**Robotic lawn mower: product brief**

**Who and why**
- For owners of lawns up to 1,000 m² who want the grass kept short without doing it themselves.
- It works inside the boundary wire and from the charging dock that we already make.

**Volume and price**
- 50,000 a year.
- Middle-priced: cost matters in every piece, but the mower must last for years outdoors.

**What it must do**
- Cover 1,000 m² in a week of 8-hour days, on slopes up to 30%.
- Run 1.2 h on a charge at an average 50 W, from a 25.2 V battery.
- Cutting height set by hand, in steps, from 25 mm or lower to 50 mm or higher.
- Notice a bump, being lifted, and rain.
- Let the owner change the blades with a screwdriver.

**Size, mass and handling**
- At most 620 mm long, 430 mm wide and 300 mm high.
- At most 9.5 kg, carried in one hand. The grip must take a 210 N pull.
- The stop control on top must take a 150 N push. Restarting needs a separate, deliberate action.

**Environment and standards**
- Left out all season in sun and rain, 5 to 40 °C. IP24.
- EN 50636-2-107, including blades at rest within 2 s of a stop.

**The dock it must fit**
- Two sprung contacts, 44 mm apart and 70 mm above the ground (±5 mm), pressing rearward with 5 N each.
- The contact head is 60 mm wide and its top is 80 mm above the ground.
- Supply: 29.6 V, 1.5 A.

**How we make things**
- We are a garden-machine maker with metalworking, plastics, electronics and assembly shops, and regular suppliers of castings, extrusions, rubber, springs, fasteners, bearings, motors and cells.

# The design

## What the lawn and the owner ask

Positions are from the ground under the wheel axle: y forward, z up.

- **Climbing.** At 8.5 kg on 30%, gravity pulls 8.5 × 9.81 × 0.29 = 24 N. I allow 12 N for rolling in grass. On 96 mm wheels, 36 N needs 1.7 N·m from each of two driven wheels.
- **Setting down.** 2.5 times the weight is 210 N, the same as the pull on the grip. I let one wheel or one caster take it all.
- **Energy.** 50 W × 1.2 h = 60 Wh.
- **Coverage.** A 180 mm cut at 0.35 m/s gives 227 m²/h. With threefold overlap for random paths, 1,000 m² takes 13 h of cutting.

## Choices that set the layout

| Question | Chosen | Alternative | Why it loses |
|---|---|---|---|
| Front support | Two casters, 168 mm apart | One in the middle | A caster needs a 56 mm radius to swivel. To clear the blades it must stand at y 336. At z 73 its fork then sweeps past y 370, into the charging contacts' supports, which begin there at y 369 |
| Cutter | Disc with three swinging blades | Rigid bar, 180 × 40 × 2 mm steel | At 2800 rpm the bar holds 14 J; one swinging blade holds 0.8 J and folds back from a stone |
| Cut width | 180 mm | 120 mm | With charging, about 53 h of the week's 56 h |
| Battery | Seven 3.0 Ah cells, 76 Wh | Seven 2.5 Ah cells, which cost less | 63 Wh lasts 1.26 h when new, but only 1.0 h once ageing has taken 20% |
| Wheel support | Own bearings in a housing | Gearbox output shaft | 210 N at 47 mm puts 10 N·m on the gearbox |

The driven wheels stand at the rear, the disc 190 mm ahead of them and the casters at 328 mm. The battery lies between axle and disc. A sealed tub and deck hold the electronics; a separate cover floats over them.

## Wheels that climb and survive a hard landing

Each motor gives 15 W at 3500 rpm, or 0.041 N·m. A 100:1 planetary gearbox with about 70% efficiency makes that 2.8 N·m at 35 rpm, against 1.7 needed. Peak torque is 5 N·m.

The 12 mm shaft runs in two 6001 bearings 25.5 mm apart. The wheel's middle is 20 mm outside the outer one. At 210 N the outer bearing carries 210 × 45.25 / 25.5 = 373 N, and bending puts about 25 MPa on the shaft there. A lip seal runs outside the bearings. Four M4 screws clamp housing, tub wall and gearbox together.

A moulded driver passes torque from two shaft flats to six lobes in the wheel. At 5 N·m the pressure at the edges of its flats is about 50 MPa, so it is glass-filled nylon.

## A cutter that keeps its height

The motor stands in a cup that slides 40 mm in an acetal guide. A knob turns a two-ramp cam, and the cup hangs on the cam by two lugs.

A plain ramp of 40 mm over 140° at 23 mm radius slopes at 35°. The cutter weighs about 12 N, so a 2.5 g landing would turn the knob back with about 0.35 N·m, at a friction coefficient of 0.15. Two detent balls hold only 0.16 N·m before friction. Each ramp therefore has five level landings, with 44° slopes between them. Lifting takes about 0.36 N·m.

The guide's ribs hold the cup low down, and a ring on two 6 mm pins holds it high up. These supports are 79 mm apart at the lowest cut and 119 mm at the highest. A silicone bellows closes the gap round the moving cup.

Slotted wings beside the disc carry bars that reach 8 mm below the blades. The outer bar's centreline is 36 mm from the blade tips.

## Knowing about bumps, lifts and hands

The cover stands on four rubber posts. The rear pair bends; the front pair slides 5 mm each way and lifts 7 mm. At about 2.8 N/mm a post, a full bump takes 28 N. Magnets in the cover pass Hall sensors inside the closed deck, so nothing moving pierces the seal there.

Each caster stem drops 10 mm when its roller leaves the ground, and takes a magnet away from a sensor. The stem is one bent 8 mm rod. With 210 N on one caster, the top of its fork leg is 43 mm from the load and sees at most 210 × 43 / 50.3 = 180 MPa, below the steel's 235 MPa.

The stop button moves 3 mm against two springs, with 9 N at rest and 12 N at the end. Its magnet is read twice: once by the processor, and once by a latch that cuts all drives. Only START sets the latch again.

## Keeping water out

A 3.5 mm silicone cord in a 2.7 mm groove is squeezed by 23% under twelve screws. Charging and rain-sensing studs have an O-ring at the wall and a bonded seal under the head.

## Materials and processes at 50,000 a year

| Pieces | Material | Process and what it asks |
|---|---|---|
| Tub, shield, battery cover | PP-GF30 | Moulded; the tub needs a slide each side for the axle seats |
| Deck, handle, lids, button, knob, rain tray, wheel caps | ASA, for sunlight | Moulded, with draft |
| Cover | PP, for its long flow path | Moulded |
| Wheel and tread | PP-GF30, TPE | Tread moulded over a crowned rim |
| Axle housing, driver, cup, lift ring, disc | PA6-GF30 | Moulded |
| Guide, cam | Acetal | Moulded |
| Wheel shaft | Stainless 303 | Turned, flats milled |
| Disc hub | Stainless | Sintered, holes tapped |
| Blades | Stainless 420 | Stamped, hardened, ground |
| Cam seat, centre plate | DC01 steel | Stamped, zinc plated |
| Charging strips | Phosphor bronze | Stamped, nickel plated |
| Caster stem; roller | S235; PP | Bent rod, zinc plated; welded halves |
| Battery case | PC-ABS V0 | Moulded, welded |
| Housing seal and bellows; tower caps | Silicone; EPDM | Pressed in moulds |

Motors, gearboxes, bearings, posts, cells, shaft seals, O-rings and connectors are bought.

## Leads that move and leads that listen

The blade motor's leads form a loop for the 40 mm travel. Forks in the tub hold the boundary-coil leads and charging leads. The ribbon between tub and deck is long enough to unplug with the deck raised.

## Building and servicing it

Breather, battery socket, wheel drives and casters go into the tub first, then bellows, guide, cup, cam and lift ring. Charging strips and boards follow. The deck is built up separately, then lowered onto its seal. Handle, knob and lids go on from above; shield, disc and battery from below. The cover and the wheels come last.

Each blade comes off with one cross-recess screw. Four screws free the battery cover.

## Check against the brief

| Target | Verdict |
|---|---|
| 1,000 m² a week | To be tested: nine runs with about 2.4 h of charging each make 35 h |
| 30% slope | Torque met, 2.8 against 1.7 N·m; grip on wet grass to be tested |
| 1.2 h at 50 W | Met at room temperature with new cells: 76 / 50 = 1.5 h. Not shown at 80% capacity, where 60 / 50 = 1.2 h leaves nothing for cold or losses; the run must be worked out from the cells' discharge curves, and 18650 cells of higher capacity chosen if it falls short |
| 25.2 V battery | Met: 7 × 3.6 = 25.2 V |
| 25 to 50 mm cut | Met: 20 to 60 mm in steps of 10 mm |
| Size | Met: about 550 × 385 × 266 mm |
| 9.5 kg | Met: 8.5 kg |
| Grip, 210 N | To be tested: the pull acts 23.5 mm above the handle's feet, so it also levers on their two screws |
| Stop, 150 N | To be tested: the button's skirt lands on the deck |
| Separate restart | Met: START only |
| Bump, lift, rain, wire | Missed while only the rear is raised, by the handle or the cover; otherwise sensors provided, thresholds to be tested |
| Dock | Fit met: flat faces 44 mm apart, from z 59 to 82; the cover's notch is at least 76 mm wide below its rounded top corners, and reaches up to z 90. Supply not shown: 29.6 V is only 0.2 V above the full pack's 7 × 4.2 = 29.4 V, so the charge reached through diode and shunt must be calculated |
| IP24; 5 to 40 °C | To be tested |
| Sun, and years outdoors | Not shown: plain PP turns brittle in sunlight, so cover, wheels, rollers and the tub, whose rear is uncovered, need a UV-stabilised grade; the motors' and gearboxes' lives must be had from their makers |
| Blades at rest in 2 s | To be tested: a 0.2 kg disc of 75 mm radius needs 0.8 s at 0.2 N·m |
| Rest of EN 50636-2-107 | To be tested, above all reach to the blades |
| Blade change | Met: one cross-recess screw a blade, reached from below |
| Cost | Not costed: pieces, tools and assembly must be priced before release |

Weak spots still open:
- Only its weight holds the cutter down. It can ride over a hump, but also rise in dense grass. Mowing trials must settle whether it needs a hold-down spring.
- The rear posts absorb 0.07 J of the mower's 0.5 J in a bump; the end stops take the rest. What that puts on the slots and slide screws has yet to be worked out.
- The two rear rim screws are 145 mm apart, the seal's longest span. How far the flanges bow apart there must be checked against the cord's 0.8 mm squeeze.

## What must change before release

- If the mower is raised by its handle or the rear of its cover with the casters still down, only the tilt sensor notices, and since that must let a 30% slope pass, the rear wheels can rise 308 × 0.29 = 89 mm on level ground, and nearly twice that facing up such a slope, with the blades still turning. The handle and the cover's rear posts must get lift sensors that stop the blades. Still to be worked out are a handle that rises far enough on its feet to move a magnet, yet takes the 210 N pull; rear posts that let the cover rise, yet hold it in a bump; and springs that let each sensor trip before the rear wheels leave the ground.

The model below doesn't have these sensors yet.

design.py (build123d, millimetres) builds the pieces and their assembly, and ends with product, the parts list, where each made piece names the folder of its shop programs. Its other words: bodies: what moves as one, the first standing still; joins: how the copies of a body hold; joints: a tree, each at 0 in the pose drawn; stops: copies that meet at the end of a range; couples: gears, screws, belts and cables; followers: pushed along until they touch; rolls: how it runs on the floor; springs: their two ends; cables: drawn only; order: each copy with the way it comes from, and how far; show: about six seconds of the product at work; along: threaded on before the wire is fixed; yearly: how many are made in a year; spec: the ratings, loads, sizes and flows of such a product; drives: what moves each axis; tools: tool points with their payload. Part 1 of 4:

FILE: design.py
"""X to the right, y forward, z up; origin on the ground under the axle."""
import functools
import math

from build123d import *


WALL = 3                                    # tub, deck and cover
SEAT_RING = 0.5                             # height of the tolerance rings round the bearings
CORD, GLAND, STUD_GLAND = 1.5, 1.15, 7.7    # small O-rings: cord, depth of the groove, its diameter round an M4 screw
HEAD_SEAL = (4.1, 7, 1)                     # bonded seal under the head of each M4 stud through the housing
PILOT = {4.2: 3.4, 3.5: 2.8, 2.9: 2.3}      # cored holes for thread-forming screws

# Drive wheels
WHEEL_R, WHEEL_W, WHEEL_X = 96, 41.5, 151   # WHEEL_X: the inner face
LUGS, LUG_H, RIM_R = 24, 4, 88              # lugs in each of the two staggered rows
HUB_SEAT, HUB_TOP = 13, 24                  # the driver's pocket, from the inner face
CAP_R, CAP_SEAT, CAP_SCREW_R = 83, 32, 58
LOBES, LOBE_R, LOBE_D = 6, 13, 8            # teeth of the wheel driver

# Wheel drives, as distances from the middle of the mower
PAD_IN, PAD_OUT, PAD_R = 124.5, 129, 28     # seat in the tub's side
PAD_PLAN = [(PAD_R, WHEEL_R + 30), (PAD_R, WHEEL_R - PAD_R, PAD_R - 1), (-PAD_R, WHEEL_R - PAD_R, PAD_R - 1), (-PAD_R, WHEEL_R + 30)]
GASKET_D, GASKET_WINDOW, GASKET_HOLE = 54, (33, 33, 8), 3.7  # its holes close on the screws
GASKET_T, GASKET_GAP = 1.5, 1.15            # free, and as squeezed between the pad and the housing
SPIGOT_X, SPIGOT_D = 122.5, 33
RING_X, RING_W, RING_D = 140, 7, 55         # end ring of the axle housing
NOSE_X, OUTER_BEARING_X = 162, 148
DRIVE_SCREW_R, DRIVE_SEAT_X = 21.5, 142.5
SHAFT_D, SHAFT_FLAT, COLLAR_D, SEAT_BREAK = 12, 4.5, 15, 0.3
HUB_FACE_X, THRUST_SHIM, WHEEL_WASHER = WHEEL_X + HUB_TOP + 3, (12.1, 24, 1.5), (8.4, 24, 2)  # the nut clamps wheel and driver between these two
SHAFT_X0, SHAFT_X1, THREAD_X = 108, 190, WHEEL_X + HUB_TOP - 1  # the shoulder stays inside the driver
SHAFT_FLATS = [(SHAFT_X0, 120), (WHEEL_X + HUB_SEAT + 0.5, THREAD_X)]
COLLAR_X, SHAFT_CHAMFER, THREAD_D, RELIEF = (OUTER_BEARING_X + 8, WHEEL_X + HUB_SEAT - THRUST_SHIM[2]), 0.8, 8, (6.2, 2)
GROOVE_X, GROOVE_D, GROOVE_W = 122.45, 8, 1.3  # for an E-clip DIN 6799
GEAR_D, GEAR_L, MOTOR_L, GEAR_RATIO = 42, 52, 46, 100

# Tub: right halves of its outlines, as corners (x, y, radius) from the rear to the nose
TUB_SIDE, TUB_TOP, KNEE_Z, FLOOR_Z, TUB_DRAFT = 130, 165, 112, 60, 1.5
TUB_PLAN = [(54, -97, 60), (98, -76, 30), (TUB_SIDE, -36, 14), (TUB_SIDE, 330, 45), (92, 372, 45)]
FLOOR_PLAN = [(56, -70, 60), (98, -48, 30), (127.3, -26, 14), (127.3, 329, 42), (91, 369.3, 42)]
RIM_Z, RIM_TILT = 146.5, 7                  # the rim over the axle; it falls toward the nose
RIM_PLAN = [(54, -97.7, 60), (98, -76.5, 30), (129.8, -36, 14), (128.4, 332, 44), (91, 373, 44)]
FLANGE_W, FLANGE_T, SKIRT_H = 7, 5, 5.5
SEAL_D, SEAL_OUT, GROOVE_DEEP = 3.5, 1.8, 2.7  # housing seal
RIM_SCREWS = [(72.5, -99, -66), (139, -22, 0), (139, 95, 0), (138.5, 205, 0), (138, 312, 0), (55, 380, 90)]  # x, y, the way it faces
LUG_T, LUG_SUNK = 4, 1.6                    # under each rim screw, and round its head
RECESS_W, RIB_PITCH, RIB_Z = 55, 27, 54
COMB_X, COMB_Z = (63, 78, 92), 49.5
STEP_Y, CHAMBER_Z = 86, 85                  # roof of the cutting chamber
WELL_R, WELL_Z = 57, 111                    # room for the bellows
BAY_Y, BAY_W, BAY_L, BAY_R, BAY_TOP = 55, 90, 55, 6, 140  # battery bay
BAY_KEY = 12                                # one corner of bay and pack is cut off, so that the pack goes in one way only
BAY_SCREWS = [(x, BAY_Y + y) for x in (-55, 55) for y in (-17, 17)]
JACK_Y, VENT_Y, CRADLE_X = 73, 290, 58
POSTS = [(123, -76, 147.5, -39, 18), (152, 260, 102, 0, 22)]  # x, y, top of the bracket, the way it faces, its width
POST_D, POST_L, POST_PLATE, POST_FLATS = 15, 40, 3, 16  # its end plates are hexagons
SHOULDER_D, BLADE_SHOULDER, SLIDE_SHOULDER = 5.5, 1.2, 10  # DIN 923 M4
CONTACT_X, CONTACT_Y, CONTACT_PEG = 22, 352, 11  # charging strips
STRIP_W, STRIP_T, STRIP_BEND, STRIP_HOLE = 16, 1, 2, 4.2
STRIP_TAIL, STRIP_REACH, STRIP_DROP = 10, 46, 26
NOSE_TOP, NOSE_ROOT = 79.5, 377.2           # top of the wall behind the strips, and the flange's front edge

# Deck
LEDGE_Z, LEDGE_END, HOOD_TILT = 183, 105, 12.5
CONSOLE_PLAN = [(71, -66, 24), (90, 215, 300), (66, 352, 45)]
CONSOLE_Z, CONSOLE_TILT, CREST_Y, BONNET_TILT = 251.5, 6, 140, 15  # CONSOLE_Z: over the axle
HANDLE_FOOT, HANDLE_BOW = (75, -71), [(0, -118), (39, -114), (66, -95), (76, -59)]
HANDLE_W, HANDLE_TOP, HANDLE_FALL, HANDLE_SEAT = 24, 214.5, 17, 187
STOP_Y, STOP_W, STOP_L, STOP_TOP = -20, 99, 48, 266
STOP_FLOOR, STOP_TRAVEL, STOP_POST_X, STOP_POST_D = 251, 3, 35, 7.8
STOP_SLEEVE_Z, STOP_SLEEVE_TOP, STOP_BORE = 228, 260.5, (9.2, 8.2, 4)  # oblong, so that either end of the button can go down alone
STOP_FOAM, STOP_FOAM_SEAT = (7.6, 11, 2), 1.4  # washer that closes each sleeve
STOP_SPRING, DETENT_COIL = (0.9, 15.5), (0.5, 5.5)  # wire and outside
KEYS_Y, DISPLAY_Y, DISPLAY, WINDOW = 42, 80, (58, 22), (68, 30, 4, 1.5)
DISPLAY_FEET, DISPLAY_PINS_X = 3, 27        # the module stands clear of the solder joints under it
RAIN_Y, RAIN_Z, RAIN_W, RAIN_TOP, TRAY_Z, ELECTRODE_X = 123, 241, 56, 258.5, 253.5, 17
HINGE_Y, HINGE_Z, HINGE_PIN, LID_OPEN = (108, 139), 245.5, 3, (103, 143)
LID_PLANS = [(64, 19, 12), (64, 100, 12)], [(58, 7, 12), (50, 104, 30)]
LID_H, LID_WALL, EAR_T, EAR_GAP, HINGE_PLAY = 7, 3, 5.5, 0.4, 0.25
PIN_HEAD_X = RAIN_W / 2 + EAR_GAP + EAR_T + 0.2
CATCH_AT, CATCH_Z, CATCH = [(53.5, 32), (32, 87)], 0.4, (6, 2)  # each lid's magnet, and its gap to the one in the deck
GRIP_W, GRIP_L, GRIP_H = 36, 13, 10         # finger pocket at each lid's free edge

# Floating cover
SKIRT_Z = 52
SKIRT_PLAN = [(187, -30, 25), (187, 240, 500), (170, 391, 95), (0, 415, 600)]
OPENING_PLAN = [(69, -65, 22), (90, 215, 300), (70, 357, 48)]
FENDER_R, FENDER_IN, FENDER_OUT, FENDER_END_Z, ARCH_R = 139, 105, 192.5, 170, 128
CANOPY = [(0, 238, 92, 227, 52), (45, 245, 115, 235, 52), (90, 246, 130, 234, 52), (150, 238, 133, 223, 50), (220, 222, 131, 206, 47),
          (290, 199, 124, 184, 43), (350, 172, 112, 159, 40), (390, 148, 100, 137, 38), (425, 118, 88, 109, 36)]  # y, crown, shoulder x and z, slope of the flank
BRIDGE = [(190, 0, [(58, -152, 100), (108, -82, 8), (108, 60, 200), (80, 170, 20)]),
          (227, 8.2, [(57, -133, 100), (104.5, -65, 8), (104.5, 60, 200), (74, 168, 20)]),
          (251, 6, [(50, -101, 88), (89.5, -43, 8), (90, 58, 200), (58, 160, 18)])]  # height over the axle, tilt, outline
LABEL_W, LABEL_Z, LABEL_DEEP = 122, 226, 0.8
MAGNET_AT, MAGNET_Z, MAGNET_SUNK = (106, 235), 161, 1.2
BUMP, LIFT = 5, SLIDE_SHOULDER - WALL       # its travel along the mower, and upward at the front posts
LIFT_TURN = round(math.degrees(LIFT / (POSTS[1][1] - POSTS[0][1] + SHOULDER_D / 2)), 2)

# Cutting unit; heights on what rises and falls with the blades count from their underside, the others from the ground
DISC_Y, CUT_LOW, CUT_HIGH, CUT_Z = 190, 20, 60, 50
CUT_D, DISC_R, PIVOT_R = 180, 75, 65
DISC_FIELDS = [(73, 11), (73, 17), (59, 14), (58, 11)], [(73, 18.5), (73, 25), (67, 23.5), (66, 17.5)], [(64.5, 17), (65.5, 23), (58, 19), (58, 15.5)]  # radius, angle from the pivot
BLADE_L, BLADE_W, BLADE_T, BLADE_CORNER, BLADE_HOLE, BLADE_BEVEL = 36, 18, 0.8, 0.5, 5.8, 25
BLADE_TIP = round(math.sqrt((CUT_D / 2) ** 2 - (BLADE_W / 2) ** 2) - PIVOT_R, 1)
PIVOT_Z, PLATE_Z, PLATE_T, PLATE_D, PLATE_SCREW_R, PLATE_HOLE = 1.2, 4, 1.5, 50, 16, 4.5
HUB_Z, HUB_T, HUB_D, HUB_WEB, HUB_HOLE, HUB_PLAY = 9.5, 8, 44, 2, 4.5, 0.05
SPINDLE_D, SPINDLE_FLAT, MOTOR_RING = 8, 3, 52
SHIELD_R, SHIELD_Z, CUP_Z, SPINDLE_Z = 99, 22, 25.5, 28.5
GUARD_FINS, GUARD_DROP = [(98.2, 146), (112, 132), (126, 112)], 8  # x and length of the bars beside the blades, and how far they reach below them
SPINDLE_MOTOR_D, SPINDLE_MOTOR_L, SPINDLE_SCREW_R = 57, 47, 22
CUP_R, CUP_TOP, CUP_BOSS_R, CUP_BOSS_L, LUG_D = 37, 127, 41, 12, 6
GUIDE_Z, GUIDE_SCREW_R, KEY_W = 88, 66, 3
CUP_PLAY = 0.5                              # on each side, between the guide's ribs and the cup, whose nylon swells in the damp
GUIDE_TOP = CUT_LOW + CUP_TOP - CUP_BOSS_L
GUIDE_PIN_X, GUIDE_PIN_Z, GUIDE_PIN, GUIDE_PIN_SEAT, SLEEVE_H = 52, 127, (6, 80), 12, 20  # the lift ring's two sleeves slide on these pins, whose grooved ends go into the guide
SEAT_Z, SEAT_T, SEAT_W, SEAT_D, SEAT_SCREW_R, SEAT_TURN = 136, 2, 12, 34, 50, 45  # the bar on which the cam stands
SEAT_BORE, SEAT_HOLE, SEAT_END = 24.6, 3.2, 5.5
CAM_Z, CAM_R, CAM_TURN = SEAT_Z + SEAT_T, 23, 140  # two ramps; CAM_TURN degrees give the whole travel
SETTINGS, LANDING = [k * CAM_TURN / 4 for k in range(5)], (-3, 6)  # the knob's five angles, and from where to where the ramps are level at each
KNOB_FLOOR, KNOB_R, KNOB_STEM, KNOB_KEY, KNOB_GRIP = 196.5, 33, 18, (12, 8), 12
KNOB_SLEEVE_Z, KEY_TOP, KNOB_SEAT = 190.5, 200, 203
KNOB_FLOAT = (0.3, 0.7)                     # under the knob's ribs, and over the cam's shoulder
DETENT_R, DETENT_BALL, DETENT_Z, DETENT_DEEP, DETENT_SPRING = 25, 6, 201.5, 0.5, 6.4
DETENT_SEAT = round(DETENT_Z - math.sqrt((DETENT_BALL / 2) ** 2 - (DETENT_COIL[1] / 2 - DETENT_COIL[0]) ** 2), 1)  # where the ball lies in its spring
KNOB_PER_MM = CAM_TURN / (CUT_HIGH - CUT_LOW)

# Casters
CASTER_X, CASTER_Y, TOWER_D, TRAIL, ROD_D, ROD_BEND = 84, 328, 19, 20, 8, 10
ROLLER_R, ROLLER_W, FORK_X, FORK_Z, AXLE_END = 35, 48, 38, 76, 30
TOWER_Z, BUSH_D, BUSH_L, BUSH_FLANGE = (92.5, 110.5), 10, 6.5, (15, 1)  # the two faces on which the bushes' flanges bear
BUSH_PLAY = 0.2                             # the moulded seats are so much wider, and the slit bushes spring open in them, so that the stems drop freely
CASTER_DROP, STEM_PIN_Z, STEM_PIN_D, STEM_TAP = 10, 88.5, 3, 10  # off the ground, each stem drops and takes its magnet away from a Hall sensor
STEM_TOP, STEM_MAGNET = TOWER_Z[1] + BUSH_FLANGE[1] + CASTER_DROP, (15, 3)

# Battery: seven 18650 cells in series, in two rows
CELL_D, CELL_L, CELL_PITCH, LINK_W, LINK_T, LINK_CORNER = 18.4, 65, 20, 8, 0.3, 2
CELLS = [((k - 3) * CELL_PITCH / 2, -12.4 + k % 2 * CELL_PITCH * math.sin(math.radians(60))) for k in range(7)]
PACK_PLAY, PACK_WALL, PACK_Z, PACK_GRIP = 0.9, 2, 100.8, (30, 9, 6.8)  # PACK_GRIP: the T-handle under it
PACK_W, PACK_L = BAY_W - 2 * PACK_PLAY, BAY_L - 2 * PACK_PLAY
LINK_PAD, LINK_PAD_GAP = (24, 7, 1.5, 2), 1.4  # foam over the upper strips takes up the cells' length and the weld's melt
TERMINAL_TURN, TERMINAL_OUT = 70, 6         # the two end strips point away from the next cell
JACK_D, JACK_THREAD, JACK_H = 7.4, 10, 9.5  # coaxial connector that mates as the pack goes in
BMS_W, BMS_Y, BAY_GAP = 56, 21.5, 2         # BAY_GAP: the gasket as squeezed
PACK_PAD, BAY_GASKET = (70, 26, 3, 5), (3.5, 3)  # width, length, corner, thickness; land, thickness
PACK_H = CELL_L / 2 + LINK_T + LINK_PAD_GAP / 2 + PACK_WALL  # half its height
HATCH_T, HATCH_RIB = 2.6, 3                 # the battery cover's plate, and the ribs under it

# Boards: size, then fixing holes from the middle
BOARD_T, BOARD_CORNER, BOARD_HOLE = 1.6, 3, 3.2
VH_PITCH, VH_HOLE = 3.96, 1.7               # JST VH header
MAIN_AT, MAIN_SIZE, MAIN_HOLES = (0, -7, 150), (150, 132), [(-38, -60), (38, -60), (-38, 58), (38, 58)]
PANEL_AT, PANEL_SIZE, PANEL_HOLES = (0, 62, 229), (92, 76), [(x, y) for x in (-41, 41) for y in (-33, 33)]
SENSOR_SIZE, COIL_SIZE, SENSOR_HOLES = (44, 26), (44, 44), [(-17, 0), (17, 0)]
CHARGE_LEADS, COIL_LEADS = (112, 150, 120), (96, 190, 108)  # where forks in the tub hold them
COIL_AT, LIFT_SENSOR_R = (CASTER_X, CASTER_Y - 33, STEM_TOP), 13.5  # the lift sensor's distance from the caster's stem
BUMP_BOARD_Z, STOP_BOARD_Z = 140, 241
SOCKETS = {"VH3": (11.8, 17, 8.5), "XH5": (14.9, 11, 6.1), "XH4": (12.4, 11, 6.1), "XH2": (7.4, 11, 6.1), "IDC16": (28, 4.5, 13), "FFC10": (17.6, 6, 2.6)}  # width, reach from the pins, height
MAIN_SOCKETS = {"J1": ("VH3", 0, 50, 180), "J2": ("VH3", -59, -2, -90), "J3": ("VH3", 59, -2, 90), "J4": ("VH3", 20, 50, 180),
                "J5": ("XH5", -65, 17, -90), "J6": ("XH5", 65, 17, 90), "J7": ("XH5", -20, 56, 180), "J8": ("XH4", -56, 56, 180),
                "J9": ("XH4", 56, 56, 180), "J10": ("XH2", 65, -44, 90), "J11": ("IDC16", 0, -40, 0)}  # kind, x, y, turn; the mouth faces -y before the turn
PANEL_SOCKETS = {"J1": ("IDC16", 0, -10, 0), "J2": ("XH4", 24, -28, 0), "J3": ("XH4", -36, 5, -90), "J4": ("XH4", 36, 5, 90), "J5": ("XH2", 0, 28, 180), "J6": ("FFC10", 0, -29.5, 0)}
SENSOR_SOCKETS, COIL_SOCKETS = {"J1": ("XH4", 0, -3, 0)}, {"J1": ("XH4", 0, -12, 0)}
TAIL_Y = 34                                 # where the keypad's tail goes through the deck


# ---------------------------------------------------------------- sketches and drafted features
def tan(degrees):
    return math.tan(math.radians(degrees))


def polar(r, degrees, x=0, y=0):
    return x + r * math.cos(math.radians(degrees)), y + r * math.sin(math.radians(degrees))


def rim_z(y):
    return RIM_Z - y * tan(RIM_TILT)


def tilted(z, degrees, y=0):
    """A plane through height z at y that falls toward the nose."""
    return Plane((0, y, z), x_dir=(1, 0, 0), z_dir=(0, tan(degrees), 1))


RIM = tilted(RIM_Z, RIM_TILT)
CONSOLE = tilted(CONSOLE_Z, CONSOLE_TILT)
CREST_Z = CONSOLE_Z - CREST_Y * tan(CONSOLE_TILT)
BONNET = tilted(CREST_Z, BONNET_TILT, CREST_Y)


def both(half):
    """A right half's corners and their mirror images."""
    return [*half, *((-c[0], *c[1:]) for c in reversed(half) if c[0])]


def oblong(w, l, r=0, x=0, y=0):
    return [(x + i * w / 2, y + j * l / 2, r) for i, j in ((1, -1), (1, 1), (-1, 1), (-1, -1))]


def contour(corners, inset=0, z=0):
    """The lines and arcs through corners (x, y) or (x, y, radius), moved in by inset."""
    points = [Vector(c[0], c[1], z) for c in corners]
    if sum(a.cross(b).Z for a, b in zip(points, points[1:] + points[:1])) < 0:
        return contour(corners[::-1], inset, z)
    ends, arcs = [], []
    for k, p in enumerate(points):
        a, b = (p - points[k - 1]).normalized(), (points[(k + 1) % len(points)] - p).normalized()
        turn, inward = math.atan2(a.cross(b).Z, a.dot(b)), Vector(0, 0, 1).cross(a + b).normalized()
        p += inward * (inset / math.cos(turn / 2))
        r = max(corners[k][2] - inset * math.copysign(1, turn), 0.3) if corners[k][2:] and corners[k][2] else 0
        leg, sag = r * abs(math.tan(turn / 2)), math.copysign(r / math.cos(turn / 2) - r, turn)
        ends.append((p - a * leg, p + b * leg))
        arcs.append([Edge.make_three_point_arc(p - a * leg, p + inward * sag, p + b * leg)] if r else [])
    return [e for k, arc in enumerate(arcs) for e in (*arc, Edge.make_line(ends[k][1], ends[(k + 1) % len(ends)][0]))]


def outline(corners, inset=0, z=0):
    return Face(Wire(contour(corners, inset, z)))


def lathe(corners):
    """The half section (radius, z) of a round piece."""
    return Plane.XZ * outline(corners)


def turned(corners, x=0, y=0):
    return Pos(x, y) * Solid.revolve(lathe(corners), 360, Axis.Z)


def block(corners, z0, z1, draft=1, inset=0):
    """The outline at z0, drawn up or down to z1 and narrowing on the way."""
    if not draft:
        return Solid.extrude(outline(corners, inset, z0), (0, 0, z1 - z0))
    root, tip, walls = contour(corners, inset, z0), contour(corners, inset + abs(z1 - z0) * tan(draft), z1), []
    for a, b in zip(root, tip):
        if a.geom_type == GeomType.LINE:
            walls.append(Face(Wire.make_polygon([a @ 0, a @ 1, b @ 1, b @ 0])))
        elif math.dist(tuple(a.arc_center)[:2], tuple(b.arc_center)[:2]) < 1e-6:
            walls.append(Face.revolve(Edge.make_line(a @ 0, b @ 0), math.degrees(a.length / a.radius), Axis(a.arc_center, (a % 0).cross(a % 0.5))))
        else:
            walls.append(Face.make_surface_from_curves(a, b))
    return Solid(Shell([Face(Wire(root)), *walls, Face(Wire(tip))]))


def box(x0, x1, y0, y1, z0, z1):
    return Solid.make_box(abs(x1 - x0), y1 - y0, z1 - z0, Plane((min(x0, x1), y0, z0)))


def across(corners, x0=-250, x1=250, inset=0):
    """A side outline (y, z) drawn along x."""
    return Solid.extrude(Plane.YZ.offset(x0) * outline(corners, inset), (x1 - x0, 0, 0))


def along(corners, y0, y1):
    """A rear outline (x, z) drawn along y."""
    return Solid.extrude(Plane.XZ.offset(-y0) * outline(corners), (0, y1 - y0, 0))


def peg(x, y, z0, z1, d, draft=1):
    """A round boss or core pin from its root z0 to its tip z1, d across at the tip."""
    h, root = abs(z1 - z0), Plane((x, y, z0), z_dir=(0, 0, z1 - z0))
    return Solid.make_cone(d / 2 + h * tan(draft), d / 2, h, root) if draft else Solid.make_cylinder(d / 2, h, root)


def bore(x, y, z0, z1, d):
    return peg(x, y, z0, z1, d, 0)


def pilot(x, y, mouth, end, screw):
    """A cored hole with draft for a thread-forming screw."""
    return peg(x, y, mouth, end, PILOT[screw] - abs(end - mouth) * tan(0.55), 0.55)


def cross_bore(x0, x1, y, z, d):
    return Solid.make_cylinder(d / 2, abs(x1 - x0), Plane((x0, y, z), z_dir=(x1 - x0, 0, 0)))


def rib(p, q, z0, z1, t, draft=0.6):
    """A rib from p to q in plan, from its root z0 to its edge z1, t thick at the edge."""
    p, q, grow = Vector(*p), Vector(*q), 2 * abs(z1 - z0) * tan(draft)
    return Plane((p + q) / 2, x_dir=q - p) * block(oblong((q - p).length + grow, t + grow), z0, z1, draft)


def below(plane, dz=0):
    return Pos(0, 0, dz) * (plane * box(-300, 300, -300, 600, -300, 0))


def rounded(solid, r, plane=Plane.XY, z=0):
    """The solid with the edges that lie z over the plane rounded."""
    on = [e for e in solid.edges() if all(abs(plane.to_local_coords(e @ t).Z - z) < 0.01 for t in (0, 0.5, 1))]
    return solid.fillet(r, on)


def pair(*shapes):
    """Features of the right side, and their mirror images."""
    return [*shapes, *(s.mirror(Plane.YZ) for s in shapes)]


def star(shape, count, start=0):
    return [Rot(0, 0, start + 360 * k / count) * shape for k in range(count)]


def rim_band(inset0, dz0, inset1, dz1):
    """A slab of the rim's outline between two heights over the rim."""
    return Solid.make_loft([Pos(0, 0, dz) * (RIM * outline(both(RIM_PLAN), i).outer_wire()) for i, dz in ((inset0, dz0), (inset1, dz1))], ruled=True)


def hexagon(flats, z0, z1, draft=0):
    return block([polar(flats / math.sqrt(3), a) for a in range(0, 360, 60)], z0, z1, draft)


# ---------------------------------------------------------------- tub
def bay_plan(side=1, y=0):
    """The battery bay's outline, with its keyed corner at the front of that side."""
    w, l = BAY_W / 2, BAY_L / 2
    return [(side * x, y + dy, r) for x, dy, r in ((w, -l, BAY_R), (w, l - BAY_KEY, 5), (w - BAY_KEY, l, 5), (-w, l, BAY_R), (-w, -l, BAY_R))]


@functools.cache
def tub_body(inset):
    """The tub's outside (inset 0), or a body that lies so far inside it."""
    knee = (TUB_TOP - KNEE_Z) * tan(TUB_DRAFT)
    levels = [(FLOOR_PLAN, inset, FLOOR_Z), (TUB_PLAN, inset + knee, KNEE_Z), (TUB_PLAN, inset, TUB_TOP)]
    hull = Solid.make_loft([Pos(0, 0, z) * outline(both(plan), i).outer_wire() for plan, i, z in levels], ruled=True)
    hull = rounded(hull & box(-200, 200, -200, 400, FLOOR_Z + inset, TUB_TOP + 1) if inset else hull, 5 - inset, z=FLOOR_Z + inset)
    ramp = across([(-125, 147), (-48, 68, 40), (6, 52), (6, 20), (-125, 20)], inset=-inset)
    recess = ramp & block(oblong(2 * RECESS_W + 6, 400), 30, 160, 5, -inset)
    recess = recess.fillet(10 + inset, [e for e in recess.edges() if abs(e.center().X) > 35 and e.center().Z > 50 and e.bounding_box().size.Y > 5])
    chamber = across([(STEP_Y, 50), (STEP_Y + 0.6, CHAMBER_Z, 2), (450, CHAMBER_Z), (450, 50)], inset=-inset)
    well = peg(0, DISC_Y, CHAMBER_Z - 5, WELL_Z + (not inset), 2 * (WELL_R + inset), 2)
    bay = block(bay_plan(y=BAY_Y), FLOOR_Z - 5, BAY_TOP + inset, 0.7, -inset)
    return hull - recess - chamber - well - bay


def rim_lug(x, y, facing):
    """A screw boss under the rim, braced to the wall by two gussets."""
    top, at = rim_z(y), Pos(x, y) * Rot(0, 0, facing)
    gussets = [rib((0, 3.2 * side), (-13, 11 * side), top + 3, top - 27, 2) for side in (1, -1)]
    slope = along([(9, top - 16), (-18, top - 28), (-18, top + 5), (9, top + 5)], -20, 20)
    return at * (peg(0, 0, top + 3, top - 27, 9).fuse(*gussets) & slope)


def bracket_block(x, y, top, facing, width, hollow_to=None):
    """The outside of a post's bracket, or the hollow under it."""
    plan, at = [(13, -width / 2, 11), (13, width / 2, 11), (-26, 20), (-26, -20)], Pos(x, y) * Rot(0, 0, facing)
    return at * (block(plan, top - 30, hollow_to, 1, 2.4) if hollow_to else block(plan, top + 20, top - 30, 1))


def post_bracket(x, y, top, facing, width):
    """A hollow arm for a cover post, open below. The front posts slide in slots, whose ends stop the cover; the rear arms have a rib inside."""
    at = Pos(x, y) * Rot(0, 0, facing)
    slope = at * along([(20, top - 13), (-30, top - 26), (-30, top + 30), (20, top + 30)], -30, 30)
    seat = box(-250, 250, -150, 450, top, top + 30) - rim_band(-0.6 - FLANGE_W, -30, 0.35 - FLANGE_W, 25)
    slot = block(oblong(SHOULDER_D + 0.3, SHOULDER_D + 2 * BUMP + 0.1, SHOULDER_D / 2, x, y), top - 5, top + 1, 0)
    arm = (bracket_block(x, y, top, facing, width) & slope) - seat
    under_flange = bracket_block(x, y, top, facing, width, top + 19) & rim_band(1.9 - FLANGE_W, -40, 3 - FLANGE_W, 10)
    arm = arm - bracket_block(x, y, top, facing, width, top - WALL) - under_flange
    return arm - slot if y > 0 else arm + (at * rib((-6, 0), (-25, 0), top + 6, top - 28, 1.6) & slope) - seat - bore(x, y, top - 5, top + 1, 4.5)


def post_keepers():
    """Hold each post's hexagon against turning: a half collar at the rear, two rails at the front"""
    (x, y, top, facing, _), (front_x, front_y, front_top, *_) = POSTS
    collar = peg(0, 0, top - 1, top + POST_PLATE, 21) - Rot(0, 0, 30) * hexagon(POST_FLATS + 0.6, top + POST_PLATE + 1, top - 2, 1)
    rails = [rib((front_x + side * (POST_FLATS / 2 + 1.3), front_y - 8), (front_x + side * (POST_FLATS / 2 + 1.3), front_y + 8), front_top - 1, front_top + LIFT + POST_PLATE, 1.9) for side in (1, -1)]
    return [Pos(x, y) * Rot(0, 0, facing) * (collar & block(oblong(20, 30, x=7.5), top - 1, top + POST_PLATE + 1)), *rails]


def nose_frame():
    """A wall behind the charging strips' legs, and a fin on each side of each strip"""
    tip, foot, top, aside = CONTACT_Y + STRIP_REACH, CHAMBER_Z - STRIP_DROP, rim_z(NOSE_ROOT), STRIP_W / 2 + 2.5
    cheek = across([(CONTACT_Y + 3, CHAMBER_Z + 1), (tip - 14, foot, 6), (tip + 2, foot), (tip + 2, NOSE_TOP), (NOSE_ROOT + 0.6, NOSE_TOP), (NOSE_ROOT - 0.05, top - 1), (NOSE_ROOT - 7, top - 1)])
    fins = pair(*(rib((x, CONTACT_Y), (x, tip - 0.3), top, foot - 1, 2.3) & cheek for x in (CONTACT_X - aside, CONTACT_X + aside)))
    return rib((-CONTACT_X - aside, tip - STRIP_T - 1.7), (CONTACT_X + aside, tip - STRIP_T - 1.7), NOSE_TOP, foot, 2.6).fuse(*fins)


def caster_tower(x, y):
    """Its foot hides the stem's pin and shim; four gussets brace it"""
    low, high = TOWER_Z
    return Pos(x, y) * peg(0, 0, CHAMBER_Z, high, TOWER_D).fuse(peg(0, 0, CHAMBER_Z, low + WALL, 23), *star(rib((8, 0), (17, 0), CHAMBER_Z, high - 9, 2), 4, 45))


def tower_bore(x, y):
    (low, high), r = TOWER_Z, (BUSH_D + BUSH_PLAY) / 2
    return turned([(0, 80), (8.7, 80), (8.4, low), (r + 0.4, low), (r, low + 0.4), (r, low + BUSH_L + 0.5), (r - 0.3, low + BUSH_L + 1), (r - 0.3, high - BUSH_L - 1),
                   (r, high - BUSH_L - 0.5), (r, high - 0.4), (r + 0.4, high), (0, high)], x, y)


def gearbox_seat():
    """A pad inside the wall, with two upright lands under the gearbox's screws"""
    low, y = WHEEL_R - PAD_R, DRIVE_SCREW_R * math.sqrt(0.5)
    pad = block(oblong(10, 2 * PAD_R, x=PAD_IN + 5), low, WHEEL_R + PAD_R, 0.6) + block(oblong(10.4, 2 * PAD_R + 0.4, x=PAD_IN + 5), FLOOR_Z, low, 1)
    return pad.fuse(*(box(PAD_IN, PAD_IN + 1, side * y - 3.5, side * y + 3.5, low, WHEEL_R + y + 4) for side in (1, -1)))


def cable_fork(x, y, z, slot):
    """Stands on the floor and holds the leads that pass at height z"""
    return rib((x - slot / 2 - 3, y), (x + slot / 2 + 3, y), CHAMBER_Z + 1, z + 6, 1.8) - block(oblong(slot, 8, x=x, y=y), z + 7, z - 4, 0.6, -0.1)


def make_tub():
    shell, mid = tub_body(0), tub_body(WALL / 2)
    keel = across([(-89, 109), (-60, RIB_Z, 3), (-30, RIB_Z, 10), (8, FLOOR_Z + 1), (-44, 70), (-84, 109)])
    comb = across([(-38, FLOOR_Z + 2), (-33, COMB_Z, 2), (-22, COMB_Z, 10), (16, FLOOR_Z + 0.5), (16, FLOOR_Z + 2)])
    board_posts = [(MAIN_AT[0] + x, MAIN_AT[1] + y) for x, y in MAIN_HOLES]
    coil_posts = [(side * COIL_AT[0] + x, COIL_AT[1] + y) for side in (1, -1) for x, y in SENSOR_HOLES]
    guide_posts = [polar(GUIDE_SCREW_R, a, 0, DISC_Y) for a in range(45, 360, 90)]
    casters = [(side * CASTER_X, CASTER_Y) for side in (1, -1)]
    with BuildPart() as tub:
        add(shell)
        # rim flange, screw lugs and the four post brackets
        add(rim_band(0.2 - FLANGE_W, -FLANGE_T, -FLANGE_W, 2) - box(-BAY_W, BAY_W, 0, 2 * BAY_Y, 0, TUB_TOP))
        add(pair(*(rim_lug(*s) - box(-200, 200, STEP_Y, 450, 0, CHAMBER_Z + 0.5) for s in RIM_SCREWS)))
        add(pair(*(post_bracket(*p) - box(-200, 200, STEP_Y, 450, 0, CHAMBER_Z + 0.5) for p in POSTS)))
        add([*pair(*post_keepers()), nose_frame()])
        # three keels in the rear recess, and a comb each side of it
        add([rib((k * RIB_PITCH, -95), (k * RIB_PITCH, 12), 112, RIB_Z - 1, 3.2) & keel for k in (-1, 0, 1)])
        add(pair(*(rib((x, -40), (x, 20), FLOOR_Z + 3, COMB_Z - 1, 2.2, 3) & comb for x in COMB_X)))
        add(pair(across(PAD_PLAN, PAD_OUT - 4, PAD_OUT)))
        add(below(RIM) + box(-60, 60, 10, 100, FLOOR_Z, MAIN_AT[2]), mode=Mode.INTERSECT)
        add(tub_body(WALL) - pair(gearbox_seat()), mode=Mode.SUBTRACT)
        add(rim_band(-SEAL_OUT - 2, -GROOVE_DEEP, -SEAL_OUT - 2.2, 1) - rim_band(2 - SEAL_OUT, -GROOVE_DEEP - 1, 2.3 - SEAL_OUT, 2), mode=Mode.SUBTRACT)
        # inside: motor cradles that also prop the board, bosses and caster towers
        cradle = rib((CRADLE_X, -62), (CRADLE_X, 29), FLOOR_Z, MAIN_AT[2], 1.6, 0.5)
        cradle -= across([(-24, 160), (-GEAR_D / 2 - 0.2, WHEEL_R - GEAR_D / 2 - 0.2, 20), (GEAR_D / 2 + 0.2, WHEEL_R - GEAR_D / 2 - 0.2, 20), (24, 160)])
        cradle -= across([(-70, 110), (-37, 110), (-35, 160), (-70, 160)])
        inside = [*pair(cradle), *(peg(x, y, 85 if y < 0 else BAY_TOP, MAIN_AT[2], 5.6, 0.5) for x, y in board_posts),
                  *(peg(x, y, FLOOR_Z, FLOOR_Z + 17, 8.4) for x, y in BAY_SCREWS), *(peg(x, y, CHAMBER_Z, COIL_AT[2], 5.6, 0.5) for x, y in coil_posts),
                  *(peg(x, y, CHAMBER_Z, WELL_Z + 1, 8.4) for x, y in guide_posts),
                  *(rib(polar(WELL_R, a, 0, DISC_Y), polar(GUIDE_SCREW_R, a, 0, DISC_Y), CHAMBER_Z, WELL_Z - 2, 2) for a in range(45, 360, 90)),
                  *(caster_tower(x, y) for x, y in casters),
                  *pair(rib((WELL_R + 1, DISC_Y), (TUB_SIDE, DISC_Y), CHAMBER_Z, 100, 1.8), rib((30, DISC_Y + 48), (30, 375), CHAMBER_Z, 94, 1.8))]
        add([s & mid for s in inside])
        add([cable_fork(*CHARGE_LEADS, 5.6), *pair(cable_fork(*COIL_LEADS, 2.6))])
        add(pair(peg(CONTACT_X, CONTACT_Y + CONTACT_PEG, CHAMBER_Z + 1, CHAMBER_Z - 2, 3.8)))
        # holes
        holes = [*pair(*(pilot(x, y, rim_z(y) + 1, rim_z(y) - 16.5, 4.2) for x, y, _ in RIM_SCREWS)),
                 *(pilot(x, y, MAIN_AT[2], MAIN_AT[2] - (16 if y < 0 else 8.5), 2.9) for x, y in board_posts),
                 *(pilot(x, y, FLOOR_Z - 1, FLOOR_Z + 14.5, 4.2) for x, y in BAY_SCREWS),
                 *(bore(x, y, COIL_AT[2] - 8.5, COIL_AT[2], PILOT[2.9]) for x, y in coil_posts),
                 *(pilot(x, y, WELL_Z + 1, CHAMBER_Z + 3, 4.2) for x, y in guide_posts),
                 *(tower_bore(x, y) for x, y in casters),
                 bore(0, VENT_Y, CHAMBER_Z - 1, CHAMBER_Z + 4, 8), bore(0, JACK_Y, BAY_TOP - 1, BAY_TOP + 4, JACK_THREAD + 0.3),
                 *pair(bore(CONTACT_X, CONTACT_Y, CHAMBER_Z - 1, CHAMBER_Z + 4, 4.2), bore(CONTACT_X, CONTACT_Y, CHAMBER_Z - 1, CHAMBER_Z + GLAND, STUD_GLAND), *drive_holes())]
        add(holes, mode=Mode.SUBTRACT)
    return tub.part


def drive_holes():
    """The spigot's hole and four screw holes in the right wall."""
    return [cross_bore(PAD_IN, PAD_OUT, 0, WHEEL_R, SPIGOT_D + 0.3), *(cross_bore(PAD_IN, PAD_OUT, *polar(DRIVE_SCREW_R, a, 0, WHEEL_R), 4.5) for a in range(45, 360, 90))]


def make_housing_seal():
    """Round cord, moulded as a closed ring"""
    path = outline(both(RIM_PLAN), -SEAL_OUT).outer_wire()
    with BuildPart() as seal:
        with BuildSketch(Plane(path @ 0, z_dir=path % 0)):
            Circle(SEAL_D / 2)
        sweep(path=path)
    return seal.part


# ---------------------------------------------------------------- deck
def top_edges(solid, z):
    """Edges round the roof: those of faces that look up, where they meet a wall."""
    roof = [f for f in solid.faces() if f.normal_at().Z > 0.6 and f.center().Z > z]
    edges = [e for f in roof for e in f.edges()]
    return [e for e in edges if sum(e.is_same(other) for other in edges) == 1]


@functools.cache
def deck_body(inset):
    """The deck's outside (inset 0), or a body that lies so far inside it."""
    roof = [(-150, LEDGE_Z), (LEDGE_END, LEDGE_Z, 100), (420, LEDGE_Z - (420 - LEDGE_END) * tan(HOOD_TILT)), (420, 50), (-150, 50)]
    base = rim_band(inset - 1.5, -1 if inset else 0, inset + 2.5, 60) & across(roof, inset=inset)
    base = base.fillet(10 - inset, top_edges(base, 110))
    # a dished ramp under the handle, blended into the rear wall and the ledge
    scoop = Solid.extrude(Plane.XZ.offset(104) * outline(both([(45, 167.5, 30), (92, 195), (92, 200)]), -1.1 * inset), (0, 50, 50 * tan(22)))
    dished = (base - scoop).solid()
    ramp = [e for f in dished.faces() if scoop.distance_to(f.position_at(0.5, 0.5)) < 0.001 for e in f.edges()]
    base = dished.fillet(5 - inset, [e for e in ramp if sum(e.is_same(other) for other in ramp) == 1])
    brow = 255
    ridge = [(-100, CONSOLE_Z + 100 * tan(CONSOLE_TILT)), (CREST_Y, CREST_Z, 50), (brow, CREST_Z - (brow - CREST_Y) * tan(BONNET_TILT), 120), (400, 143), (400, 50), (-100, 50)]
    console = block(both(CONSOLE_PLAN), 110, 275, 4, inset) & across(ridge, inset=inset)
    console = console.fillet(6 - inset, top_edges(console, 140)) - below(RIM, 10 - inset)
    collar = block(oblong(STOP_W + 11, STOP_L + 11, 13, y=STOP_Y), 244 - inset, 275, 3, inset) & below(CONSOLE, 3.5 - inset)
    pad = block(oblong(RAIN_W + 8, 34, 6, y=RAIN_Y), 230 - inset, RAIN_Z - inset, 10, inset)
    stop_well = block(oblong(STOP_W + 2.2, STOP_L + 2.2, 9, y=STOP_Y), 275, STOP_FLOOR - inset, 1.5, -inset)
    knob_well = peg(0, DISC_Y, 250, KNOB_FLOOR - inset, 2 * (KNOB_R + 3 + inset), 1.5)
    body = base + console + pad
    dam = peg(0, DISC_Y, 210, 245, 2 * KNOB_R + 11.4, 1) & below(BONNET, 1.5)  # keeps run-off out of the knob's well
    return (body if inset else body + dam + rounded(collar, 1.5, CONSOLE, 3.5 * math.cos(math.radians(CONSOLE_TILT)))) - stop_well - knob_well


def board_bosses():
    """Place and seat of each boss that hangs under the deck for a board."""
    panel = [(PANEL_AT[0] + x, PANEL_AT[1] + y, PANEL_AT[2]) for x, y in PANEL_HOLES]
    bump = [(side * MAGNET_AT[0] + y, MAGNET_AT[1] + x, BUMP_BOARD_Z) for side in (1, -1) for x, y in SENSOR_HOLES]
    return [*panel, *bump, *((x, STOP_Y + y, STOP_BOARD_Z) for x, y in SENSOR_HOLES)]


def catch_seats():
    """The plane of the floor under each of the deck's two lid magnets"""
    return [Plane(plane.from_local_coords((*at, -CATCH[1])), plane.x_dir, plane.z_dir) for plane, at in zip((CONSOLE, BONNET), CATCH_AT)]


def make_deck():
    mid, under = deck_body(WALL / 2), KNOB_FLOOR - WALL
    skirt = 0.4 + FLANGE_W
    detents = [(side * DETENT_R, DISC_Y) for side in (1, -1)]
    with BuildPart() as deck:
        add(deck_body(0))
        # flange with a skirt over the tub's rim, and twelve screw lugs
        add(rounded(rim_band(-skirt - 2.7, -SKIRT_H, -skirt - 2.4, 2.6), 1.5, RIM, 2.6 * math.cos(math.radians(RIM_TILT))))
        add(pair(*(rounded(peg(x, y, rim_z(y) - 8, rim_z(y) + LUG_T + LUG_SUNK, 15.3, 2), 2.5, z=rim_z(y) + LUG_T + LUG_SUNK) - below(RIM, -SKIRT_H) for x, y, _ in RIM_SCREWS)))
        x, y, _ = RIM_SCREWS[2]
        add(pair(Pos(0, y, rim_z(y) - SKIRT_H) * Rot(-RIM_TILT, 0, 0) * box(x + 6, x + 8.1, -2, 2, 0, 2.6)))  # flat for the gate
        pocket = [(5.6, -3.1, 4.4), (5.6, 3.1, 4.4), (-7, 9.6), (-7, -9.6)]
        add([rim_band(-skirt - 0.3, -SKIRT_H - 1, -skirt, 0),
             *pair(*(Pos(x, y) * Rot(0, 0, facing) * block(pocket, rim_z(y) - 9, rim_z(y) + 3, 1) & below(RIM) for x, y, facing in RIM_SCREWS))], mode=Mode.SUBTRACT)
        add(deck_body(WALL), mode=Mode.SUBTRACT)
        # inside: bosses for the boards and the handle, sleeves for the stop button and the knob
        add([peg(x, y, z + 20, z, 5.6, 0.6) & mid for x, y, z in board_bosses()] + pair(peg(*HANDLE_FOOT, LEDGE_Z - 1, HANDLE_SEAT - 19, 8.4)))
        add(pair(rib((HANDLE_FOOT[0], HANDLE_FOOT[1] - 25), (HANDLE_FOOT[0], HANDLE_FOOT[1] + 30), LEDGE_Z - 1, HANDLE_SEAT - 18, 1.8) & mid))
        add([peg(x, y, z + 3, z - 2.4, 10) & mid for x, y, z in (seat.origin for seat in catch_seats())])
        add(pair(peg(STOP_POST_X, STOP_Y, STOP_FLOOR - 1, STOP_SLEEVE_Z, 13.4), peg(STOP_POST_X, STOP_Y, STOP_FLOOR - 1, STOP_SLEEVE_TOP, 12.8)))
        add([peg(0, DISC_Y, under + 1, KNOB_SLEEVE_Z, KNOB_STEM + 7), *(peg(x, y, under + 1, under - 2.5, 10) for x, y in detents)])
        add([peg(x, y, KNOB_FLOOR - 1, DETENT_Z + 1.4, 10) for x, y in detents])
        # holes, the knob's index mark, a finger notch before each lid, and drains for the handle's feet and the button's well
        holes = [*pair(*(bore(x, y, rim_z(y) - 2, rim_z(y) + 6, 4.6) + bore(x, y, rim_z(y) + LUG_T, rim_z(y) + 7, 8.6) for x, y, _ in RIM_SCREWS)),
                 *(bore(x, y, z - 1, z + 8.5, PILOT[2.9]) for x, y, z in board_bosses()),
                 *(bore(seat.origin.X, (seat.origin + seat.z_dir).Y, seat.origin.Z - 2, seat.origin.Z + 5, CATCH[0] + 0.5) - below(seat) for seat in catch_seats()),
                 *pair(block(oblong(*STOP_BORE, STOP_POST_X, STOP_Y), STOP_SLEEVE_TOP, STOP_SLEEVE_Z, 0.55, (STOP_SLEEVE_Z - STOP_SLEEVE_TOP) * tan(0.55)),
                       bore(STOP_POST_X, STOP_Y, STOP_SLEEVE_Z - 1, STOP_SLEEVE_Z + STOP_FOAM_SEAT, STOP_FOAM[1] + 0.2),
                       pilot(*HANDLE_FOOT, LEDGE_Z + 1, HANDLE_SEAT - 17, 4.2),
                       bore(ELECTRODE_X, RAIN_Y, RAIN_Z - 5, RAIN_Z + 1, 4.2)),
                 bore(0, DISC_Y, under - 4, KNOB_FLOOR + 1, KNOB_STEM + 0.3), bore(0, DISC_Y, KNOB_FLOOR - 2.6, KNOB_FLOOR + 1, KNOB_STEM + 3.2),
                 *(bore(x, y, DETENT_SEAT - DETENT_SPRING, DETENT_Z + 2, DETENT_BALL + 0.3) for x, y in detents),
                 block(oblong(*DISPLAY, 2, y=DISPLAY_Y), 234, 250, 0), block(oblong(16, 3, 1, y=TAIL_Y), 240, 252, 0),
                 BONNET * box(-48, -41, 51, 52.2, -0.6, 1),
                 *(plane * block(oblong(GRIP_W + 9, 10, 3, y=y), 1, -0.6, 30) for plane, y in ((CONSOLE, LID_PLANS[0][0][1] - 2), (BONNET, LID_PLANS[1][1][1] + 2))),
                 *pair(Pos(*HANDLE_FOOT, LEDGE_Z) * box(9, 15, 2, 10, -0.4, 1)),
                 block(oblong(8, 10, y=STOP_Y + STOP_L / 2 + 3), 262, STOP_FLOOR + 0.2, 3)]
        add(holes, mode=Mode.SUBTRACT)
    return deck.part


def handle_body(inset):
    """Rounded sections along the grip's bow, falling from its top to the two feet."""
    bow, sections = Edge.make_spline([Vector(*p) for p in [*HANDLE_BOW[:0:-1], *((-x, y) for x, y in HANDLE_BOW)]]), []
    for k in range(13):
        u = (k / 6 - 1) * (1 - 2 * inset / bow.length)
        at, way = bow @ (0.5 + u / 2), bow % (0.5 + u / 2)
        top, half = HANDLE_TOP - HANDLE_FALL * abs(u) ** 3.4, HANDLE_W / 2 - u * u
        side = Vector(0, 0, 1).cross(way)
        plane = Plane(at + Vector(0, 0, LEDGE_Z), x_dir=side, z_dir=way + Vector(0, 0, 0.06 * u))
        sections.append(plane * outline([(-half - 0.8, -15), (0.8 - half, top - LEDGE_Z, 8), (half - 0.8, top - LEDGE_Z, 8), (half + 0.8, -15)], inset).outer_wire())
    return Solid.make_loft(sections)


def handle_arch(grow=0):
    """What lies under the handle's lower edge."""
    return along([(x, z + grow, r) for x, z, r in both([(100, 150, 0), (100, LEDGE_Z, 0), (73, LEDGE_Z, 8), (50, 198.5, 50)])], -150, -40)

def make_handle():
    with BuildPart() as handle:
        add(handle_body(0))
        add(handle_body(2.5), mode=Mode.SUBTRACT)
        add(pair(peg(*HANDLE_FOOT, 215, LEDGE_Z, 12.4, 0.6) & handle_body(1.2)))  # screw wells
        add([handle_arch(), *pair(bore(*HANDLE_FOOT, LEDGE_Z - 1, HANDLE_SEAT + 1, 4.6), peg(*HANDLE_FOOT, 215, HANDLE_SEAT, 8.6, 0.6))], mode=Mode.SUBTRACT)
    return handle.part


# ---------------------------------------------------------------- floating cover
def bridge(inset):
    """Over the handle: two leaning bands and a flat top."""
    levels = zip(BRIDGE, (1, 0.4, 1), (1, 1, 0.5))
    return Solid.make_loft([Pos(0, 0, -inset * down) * (tilted(z, tilt) * outline(both(plan), inset * inward).outer_wire()) for (z, tilt, plan), down, inward in levels], ruled=True)


@functools.cache
def cover_body(inset):
    """The cover's outside (inset 0), or a body that lies so far inside it; it runs on below the cover's edges."""
    bottom = 30 - inset
    sections = []
    for k, (y, crown, x, z, flank) in enumerate(CANOPY):
        before, after = CANOPY[max(k - 1, 0)], CANOPY[min(k + 1, len(CANOPY) - 1)]
        drop = inset * (math.hypot(1, (after[1] - before[1]) / (after[0] - before[0])) - 1)
        half = [(215, -20), (215, z - (215 - x) * tan(flank) - drop), (x, z - drop, 26), (0, crown - drop, 480)]
        sections.append(Plane.XZ.offset(inset * (k == 0) - y) * outline(both(half), inset).outer_wire())
    front = Solid.make_loft(sections) & block(both(SKIRT_PLAN), bottom, 260, 3, inset - (SKIRT_Z - bottom) * tan(3))
    crease = [e for e in front.edges() if e.geom_type == GeomType.BSPLINE and min((e @ t).Z for t in (0, 1)) > SKIRT_Z and e.center().Y > 30
              and sum(f.geom_type == GeomType.BSPLINE for f in front.faces() if any(e.is_same(own) for own in f.edges())) == 1]
    front = front.fillet(9 - inset, crease)
    # fender: an arch about the axle, with a bevel toward the bridge and a rolled outer edge
    arch = Plane.XY * outline([(FENDER_IN - 4.2, 20), (FENDER_IN, FENDER_R - 7), (116, FENDER_R, 3), (FENDER_OUT - 1.8, FENDER_R, 0 if inset else 4), (FENDER_OUT, 20)], inset)
    fender = Pos(0, 0, WHEEL_R) * Rot(2, 0, 0) * (Solid.revolve(arch, 165, Axis.X) + Solid.extrude(arch, (0, 0, bottom + 5 - WHEEL_R)))
    return front.fuse(bridge(inset), *pair(fender.rotate(Axis((150, 0, 215), (0, -1, 0)), 0.6)))  # leans in, for draft


def cover_cuts(grow=0):
    """What is open below the cover's edges: ground gap, wheel arches, the rear, and the notch for the charging strips."""
    r = ARCH_R + grow
    arch = across([(-160, 0), (-160, WHEEL_R), (-r, WHEEL_R), (-r, WHEEL_R + r, r - 1), (r - 3, WHEEL_R + r, r - 4), (r + 2, 0)], 170, 210)
    corner = along([(140, 0), (140, FENDER_END_Z - 0.3 + grow), (157, FENDER_END_Z + grow, 14), (200, 216 + grow), (200, 0)], -160, -60)
    brow = along([(x, z + grow, r) for x, z, r in both([(FENDER_IN + grow, 150, 0), (FENDER_IN + grow, 202, 0), (96, 202, 0), (66, 223.5, 70)])], -170, -70)
    return [box(-250, 250, -200, 450, -30, SKIRT_Z + grow), box(-180, 180, -200, 80, 0, FENDER_END_Z + grow), box(-112, 112, -76, 80, 0, 197 + grow),
            brow, *pair(arch, corner), along(both([(40 + grow, 40), (38 + grow, 90 + grow, 6)]), 390, 430)]


def bridge_foot():
    """The step and the pointed buttress where the bridge meets a fender."""
    step = block([(96, -96), (FENDER_IN - 0.3, -96), (FENDER_IN - 0.3, -77), (96, -89)], 200, 208.5, 2)
    foot, tip = [(96.8, -94, 208), (FENDER_IN - 0.8, -94, 208), (FENDER_IN - 0.8, -77.5, 208), (96.8, -89, 208)], (FENDER_IN - 2.2, -67, 235)
    return step + Solid.make_loft([Wire.make_polygon(foot), Vertex(*tip)], ruled=True)


def foot_hollow():
    """Cores the step and the buttress from below"""
    plan = [(98.2, -93.6), (102.5, -93.6), (102.5, -71), (98.2, -80)]
    roof = outline(plan, 0.3, 206.3).outer_wire()
    return block(plan, 196, 206.3, 1) + Solid.make_loft([roof, Vertex(101.8, -74, 224)], ruled=True)


def make_cover():
    mid = cover_body(WALL / 2)
    with BuildPart() as cover:
        add(cover_body(0))
        add(pair(bridge_foot()))
        add(cover_body(WALL), mode=Mode.SUBTRACT)
        add(cover_cuts(), mode=Mode.SUBTRACT)
        crease = tilted(*BRIDGE[1][:2]) * outline(both(BRIDGE[1][2]), -0.5)
        label = box(-LABEL_W / 2, LABEL_W / 2, -150, -105, LABEL_Z, 260) - bridge(LABEL_DEEP) - Solid.extrude(Pos(0, -0.5, -25) * crease, (0, 1, 50))
        add([block(both(OPENING_PLAN), 120, 280, 0), label, *pair(foot_hollow())], mode=Mode.SUBTRACT)
        # bosses for the posts and the two sensor magnets
        for_insert, mouth = peg(0, 0, 35, 0, 10.4, 0.6) - bore(0, 0, 0, 7, 5) - peg(0, 0, 7, 36, 4.4, 0.55), MAGNET_Z - MAGNET_SUNK
        bosses = [*(Pos(x, y, top + POST_L) * for_insert for x, y, top, *_ in POSTS),
                  peg(*MAGNET_AT, 220, mouth, 13.6, 0.55) - bore(*MAGNET_AT, mouth, MAGNET_Z + 3, 10.1) - peg(*MAGNET_AT, MAGNET_Z, 221, 8.4, 0.55)]
        add(pair(*(b & mid for b in bosses)))
    return cover.part


# ---------------------------------------------------------------- on the console
def make_stop_button():
    """About the middle of its skirt's lower edge."""
    z0 = STOP_FLOOR + STOP_TRAVEL
    top, foot = STOP_TOP - z0, STOP_SLEEVE_Z - z0

    def cap(inset):
        skirt = block(oblong(STOP_W, STOP_L, 8), -inset, 5.5 - inset / 3, 1, inset)
        crown = block(oblong(STOP_W - 0.3, STOP_L - 0.3, 7.85), 5.5 - inset / 3, top - inset, 32, inset)
        return skirt + rounded(crown, 3 - inset, z=top - inset)

    with BuildPart() as button:
        add(cap(0))
        add(cap(2), mode=Mode.SUBTRACT)
        add([peg(0, 0, top - 1, 1, 13), *pair(peg(STOP_POST_X, 0, top - 1, foot, STOP_POST_D, 0.55))])  # guide posts and magnet boss
        reach = STOP_POST_X - STOP_SPRING[1] / 2 - 1.5  # ribs stand between the two springs
        add([s & cap(1) for s in (rib((-reach, 0), (reach, 0), top, 1, 1.1), *pair(rib((reach, -STOP_L / 2), (reach, STOP_L / 2), top, 1, 1.1)))])
        add([bore(0, 0, 0, 4, 10.1), peg(0, 0, 3, top - 2, 8.4), *pair(peg(STOP_POST_X, 0, foot, top - 3, PILOT[4.2] - 0.5, 0.55))], mode=Mode.SUBTRACT)
    return button.part


def ear_slab(y, top):
    """The right ear's thickness, with its draft."""
    return block(oblong(EAR_T, 40, x=RAIN_W / 2 + EAR_GAP + EAR_T / 2, y=y), 0, top, 0.6)


def finger_hood(plan, hinge):
    """The raised hood at a lid's free edge, and the pocket under it that a fingertip hooks"""
    edge = max((c[1] for c in plan), key=lambda v: abs(v - hinge[0]))
    at, wall = Pos(0, edge) * Rot(0, 0, 180 * (edge > hinge[0])), 2.4
    hood = rounded(block([(x, y, 1.5 if y < 0 else 7) for x, y, _ in oblong(GRIP_W + 2 * wall, GRIP_L + wall + 1, y=(GRIP_L + wall - 1) / 2)], 0, GRIP_H + wall, 4), 0.6, z=GRIP_H + wall)
    return at * hood, at * block(oblong(GRIP_W, 2 * GRIP_L, 7 - wall), -1, GRIP_H, 4, -tan(4))


def lid(plan, hinge, catch):
    """A shallow lid on z = 0, with two ears that reach the hinge at (y, z), a finger pocket, and a pocket for its magnet."""
    y, z = hinge
    edge = min((c[1] for c in plan), key=lambda v: abs(v - y))
    way = math.copysign(1, y - edge)
    ear = across([(edge - way * 6, 0), (edge, 0), (y - way * 1.5, z - 4, 2), (y + way * 4, z - 4, 3.9), (y + way * 4, z + 4, 3.9), (y - way * 3, z + 4, 5), (edge - way * 6, LID_H - 1)]) & ear_slab(y, z + 5)
    hood, pocket = finger_hood(plan, hinge)
    with BuildPart() as hatch:
        add(rounded(block(plan, 0, LID_H, 20), 5, z=LID_H))
        add(pair(ear))
        add(rounded(block(plan, -1, LID_H - LID_WALL, 20, LID_WALL - 0.6), 2, z=LID_H - LID_WALL), mode=Mode.SUBTRACT)
        add([hood - block(plan, -1, 2, 20, LID_WALL - 0.6), peg(*catch, LID_H - 1, CATCH_Z, 8.4)])
        add([pocket, cross_bore(-50, 50, y, z, HINGE_PIN + HINGE_PLAY), bore(*catch, 0, CATCH_Z + CATCH[1], CATCH[0] + 0.1), bore(*catch, 0, LID_H - LID_WALL, 3.6)], mode=Mode.SUBTRACT)
    return hatch.part


def hinge_on(plane, k):
    return tuple(plane.to_local_coords(Vector(0, HINGE_Y[k], HINGE_Z)))[1:]


def make_keypad_lid():
    return lid(both(LID_PLANS[0]), hinge_on(CONSOLE, 0), CATCH_AT[0])


def make_height_lid():
    """Over the knob"""
    return lid(both(LID_PLANS[1]), hinge_on(BONNET, 1), CATCH_AT[1])


def ear_outline():
    """Side view of the tray's cheeks."""
    (rear, front), top = (y - RAIN_Y for y in HINGE_Y), HINGE_Z - RAIN_Z + 4
    return [(rear - 4.3, 0), (rear - 4, top, 3.8), (front + 4, top, 3.8), (front + 4.3, 0)]


def make_rain_sensor_tray():
    """Holds the two electrodes in a tray that drains to the rear, and both lids' hinge pins; on z = 0."""
    top, floor, z = RAIN_TOP - RAIN_Z, TRAY_Z - RAIN_Z, HINGE_Z - RAIN_Z
    with BuildPart() as tray:
        add(rounded(block(oblong(RAIN_W, 21, 6), 0, top, 3), 4.5, z=top))
        add(across(ear_outline(), -RAIN_W / 2, RAIN_W / 2) - block(oblong(RAIN_W - 10, 60), z + 5, -1, 1))
        add([block(oblong(RAIN_W - 11, 22, 3, y=-4), top + 1, floor, 8), block(oblong(RAIN_W - 6, 16, 2), -1, floor - 2.5, 2)], mode=Mode.SUBTRACT)
        add(pair(peg(ELECTRODE_X, 0, floor - 1, 0, 10.4)))
        add(pair(peg(ELECTRODE_X, 0, top, -1, 4.1, 0.55), bore(ELECTRODE_X, 0, -1, GLAND, STUD_GLAND), *(cross_bore(RAIN_W / 2 - 6, RAIN_W, y - RAIN_Y, z, HINGE_PIN + HINGE_PLAY) for y in HINGE_Y)), mode=Mode.SUBTRACT)
    return tray.part


# ---------------------------------------------------------------- drive wheel: z runs outward from its inner face
def driver_teeth(z0, z1, play):
    return peg(0, 0, z0, z1, 2 * LOBE_R + 2 * play, 0.6).fuse(*star(peg(LOBE_R, 0, z0, z1, LOBE_D + 2 * play, 0.6), LOBES))


RIM_FACE = [(RIM_R - 0.6, 0), (RIM_R, WHEEL_W / 2), (RIM_R - 0.6, WHEEL_W)]  # crowned, so that it keys the tread
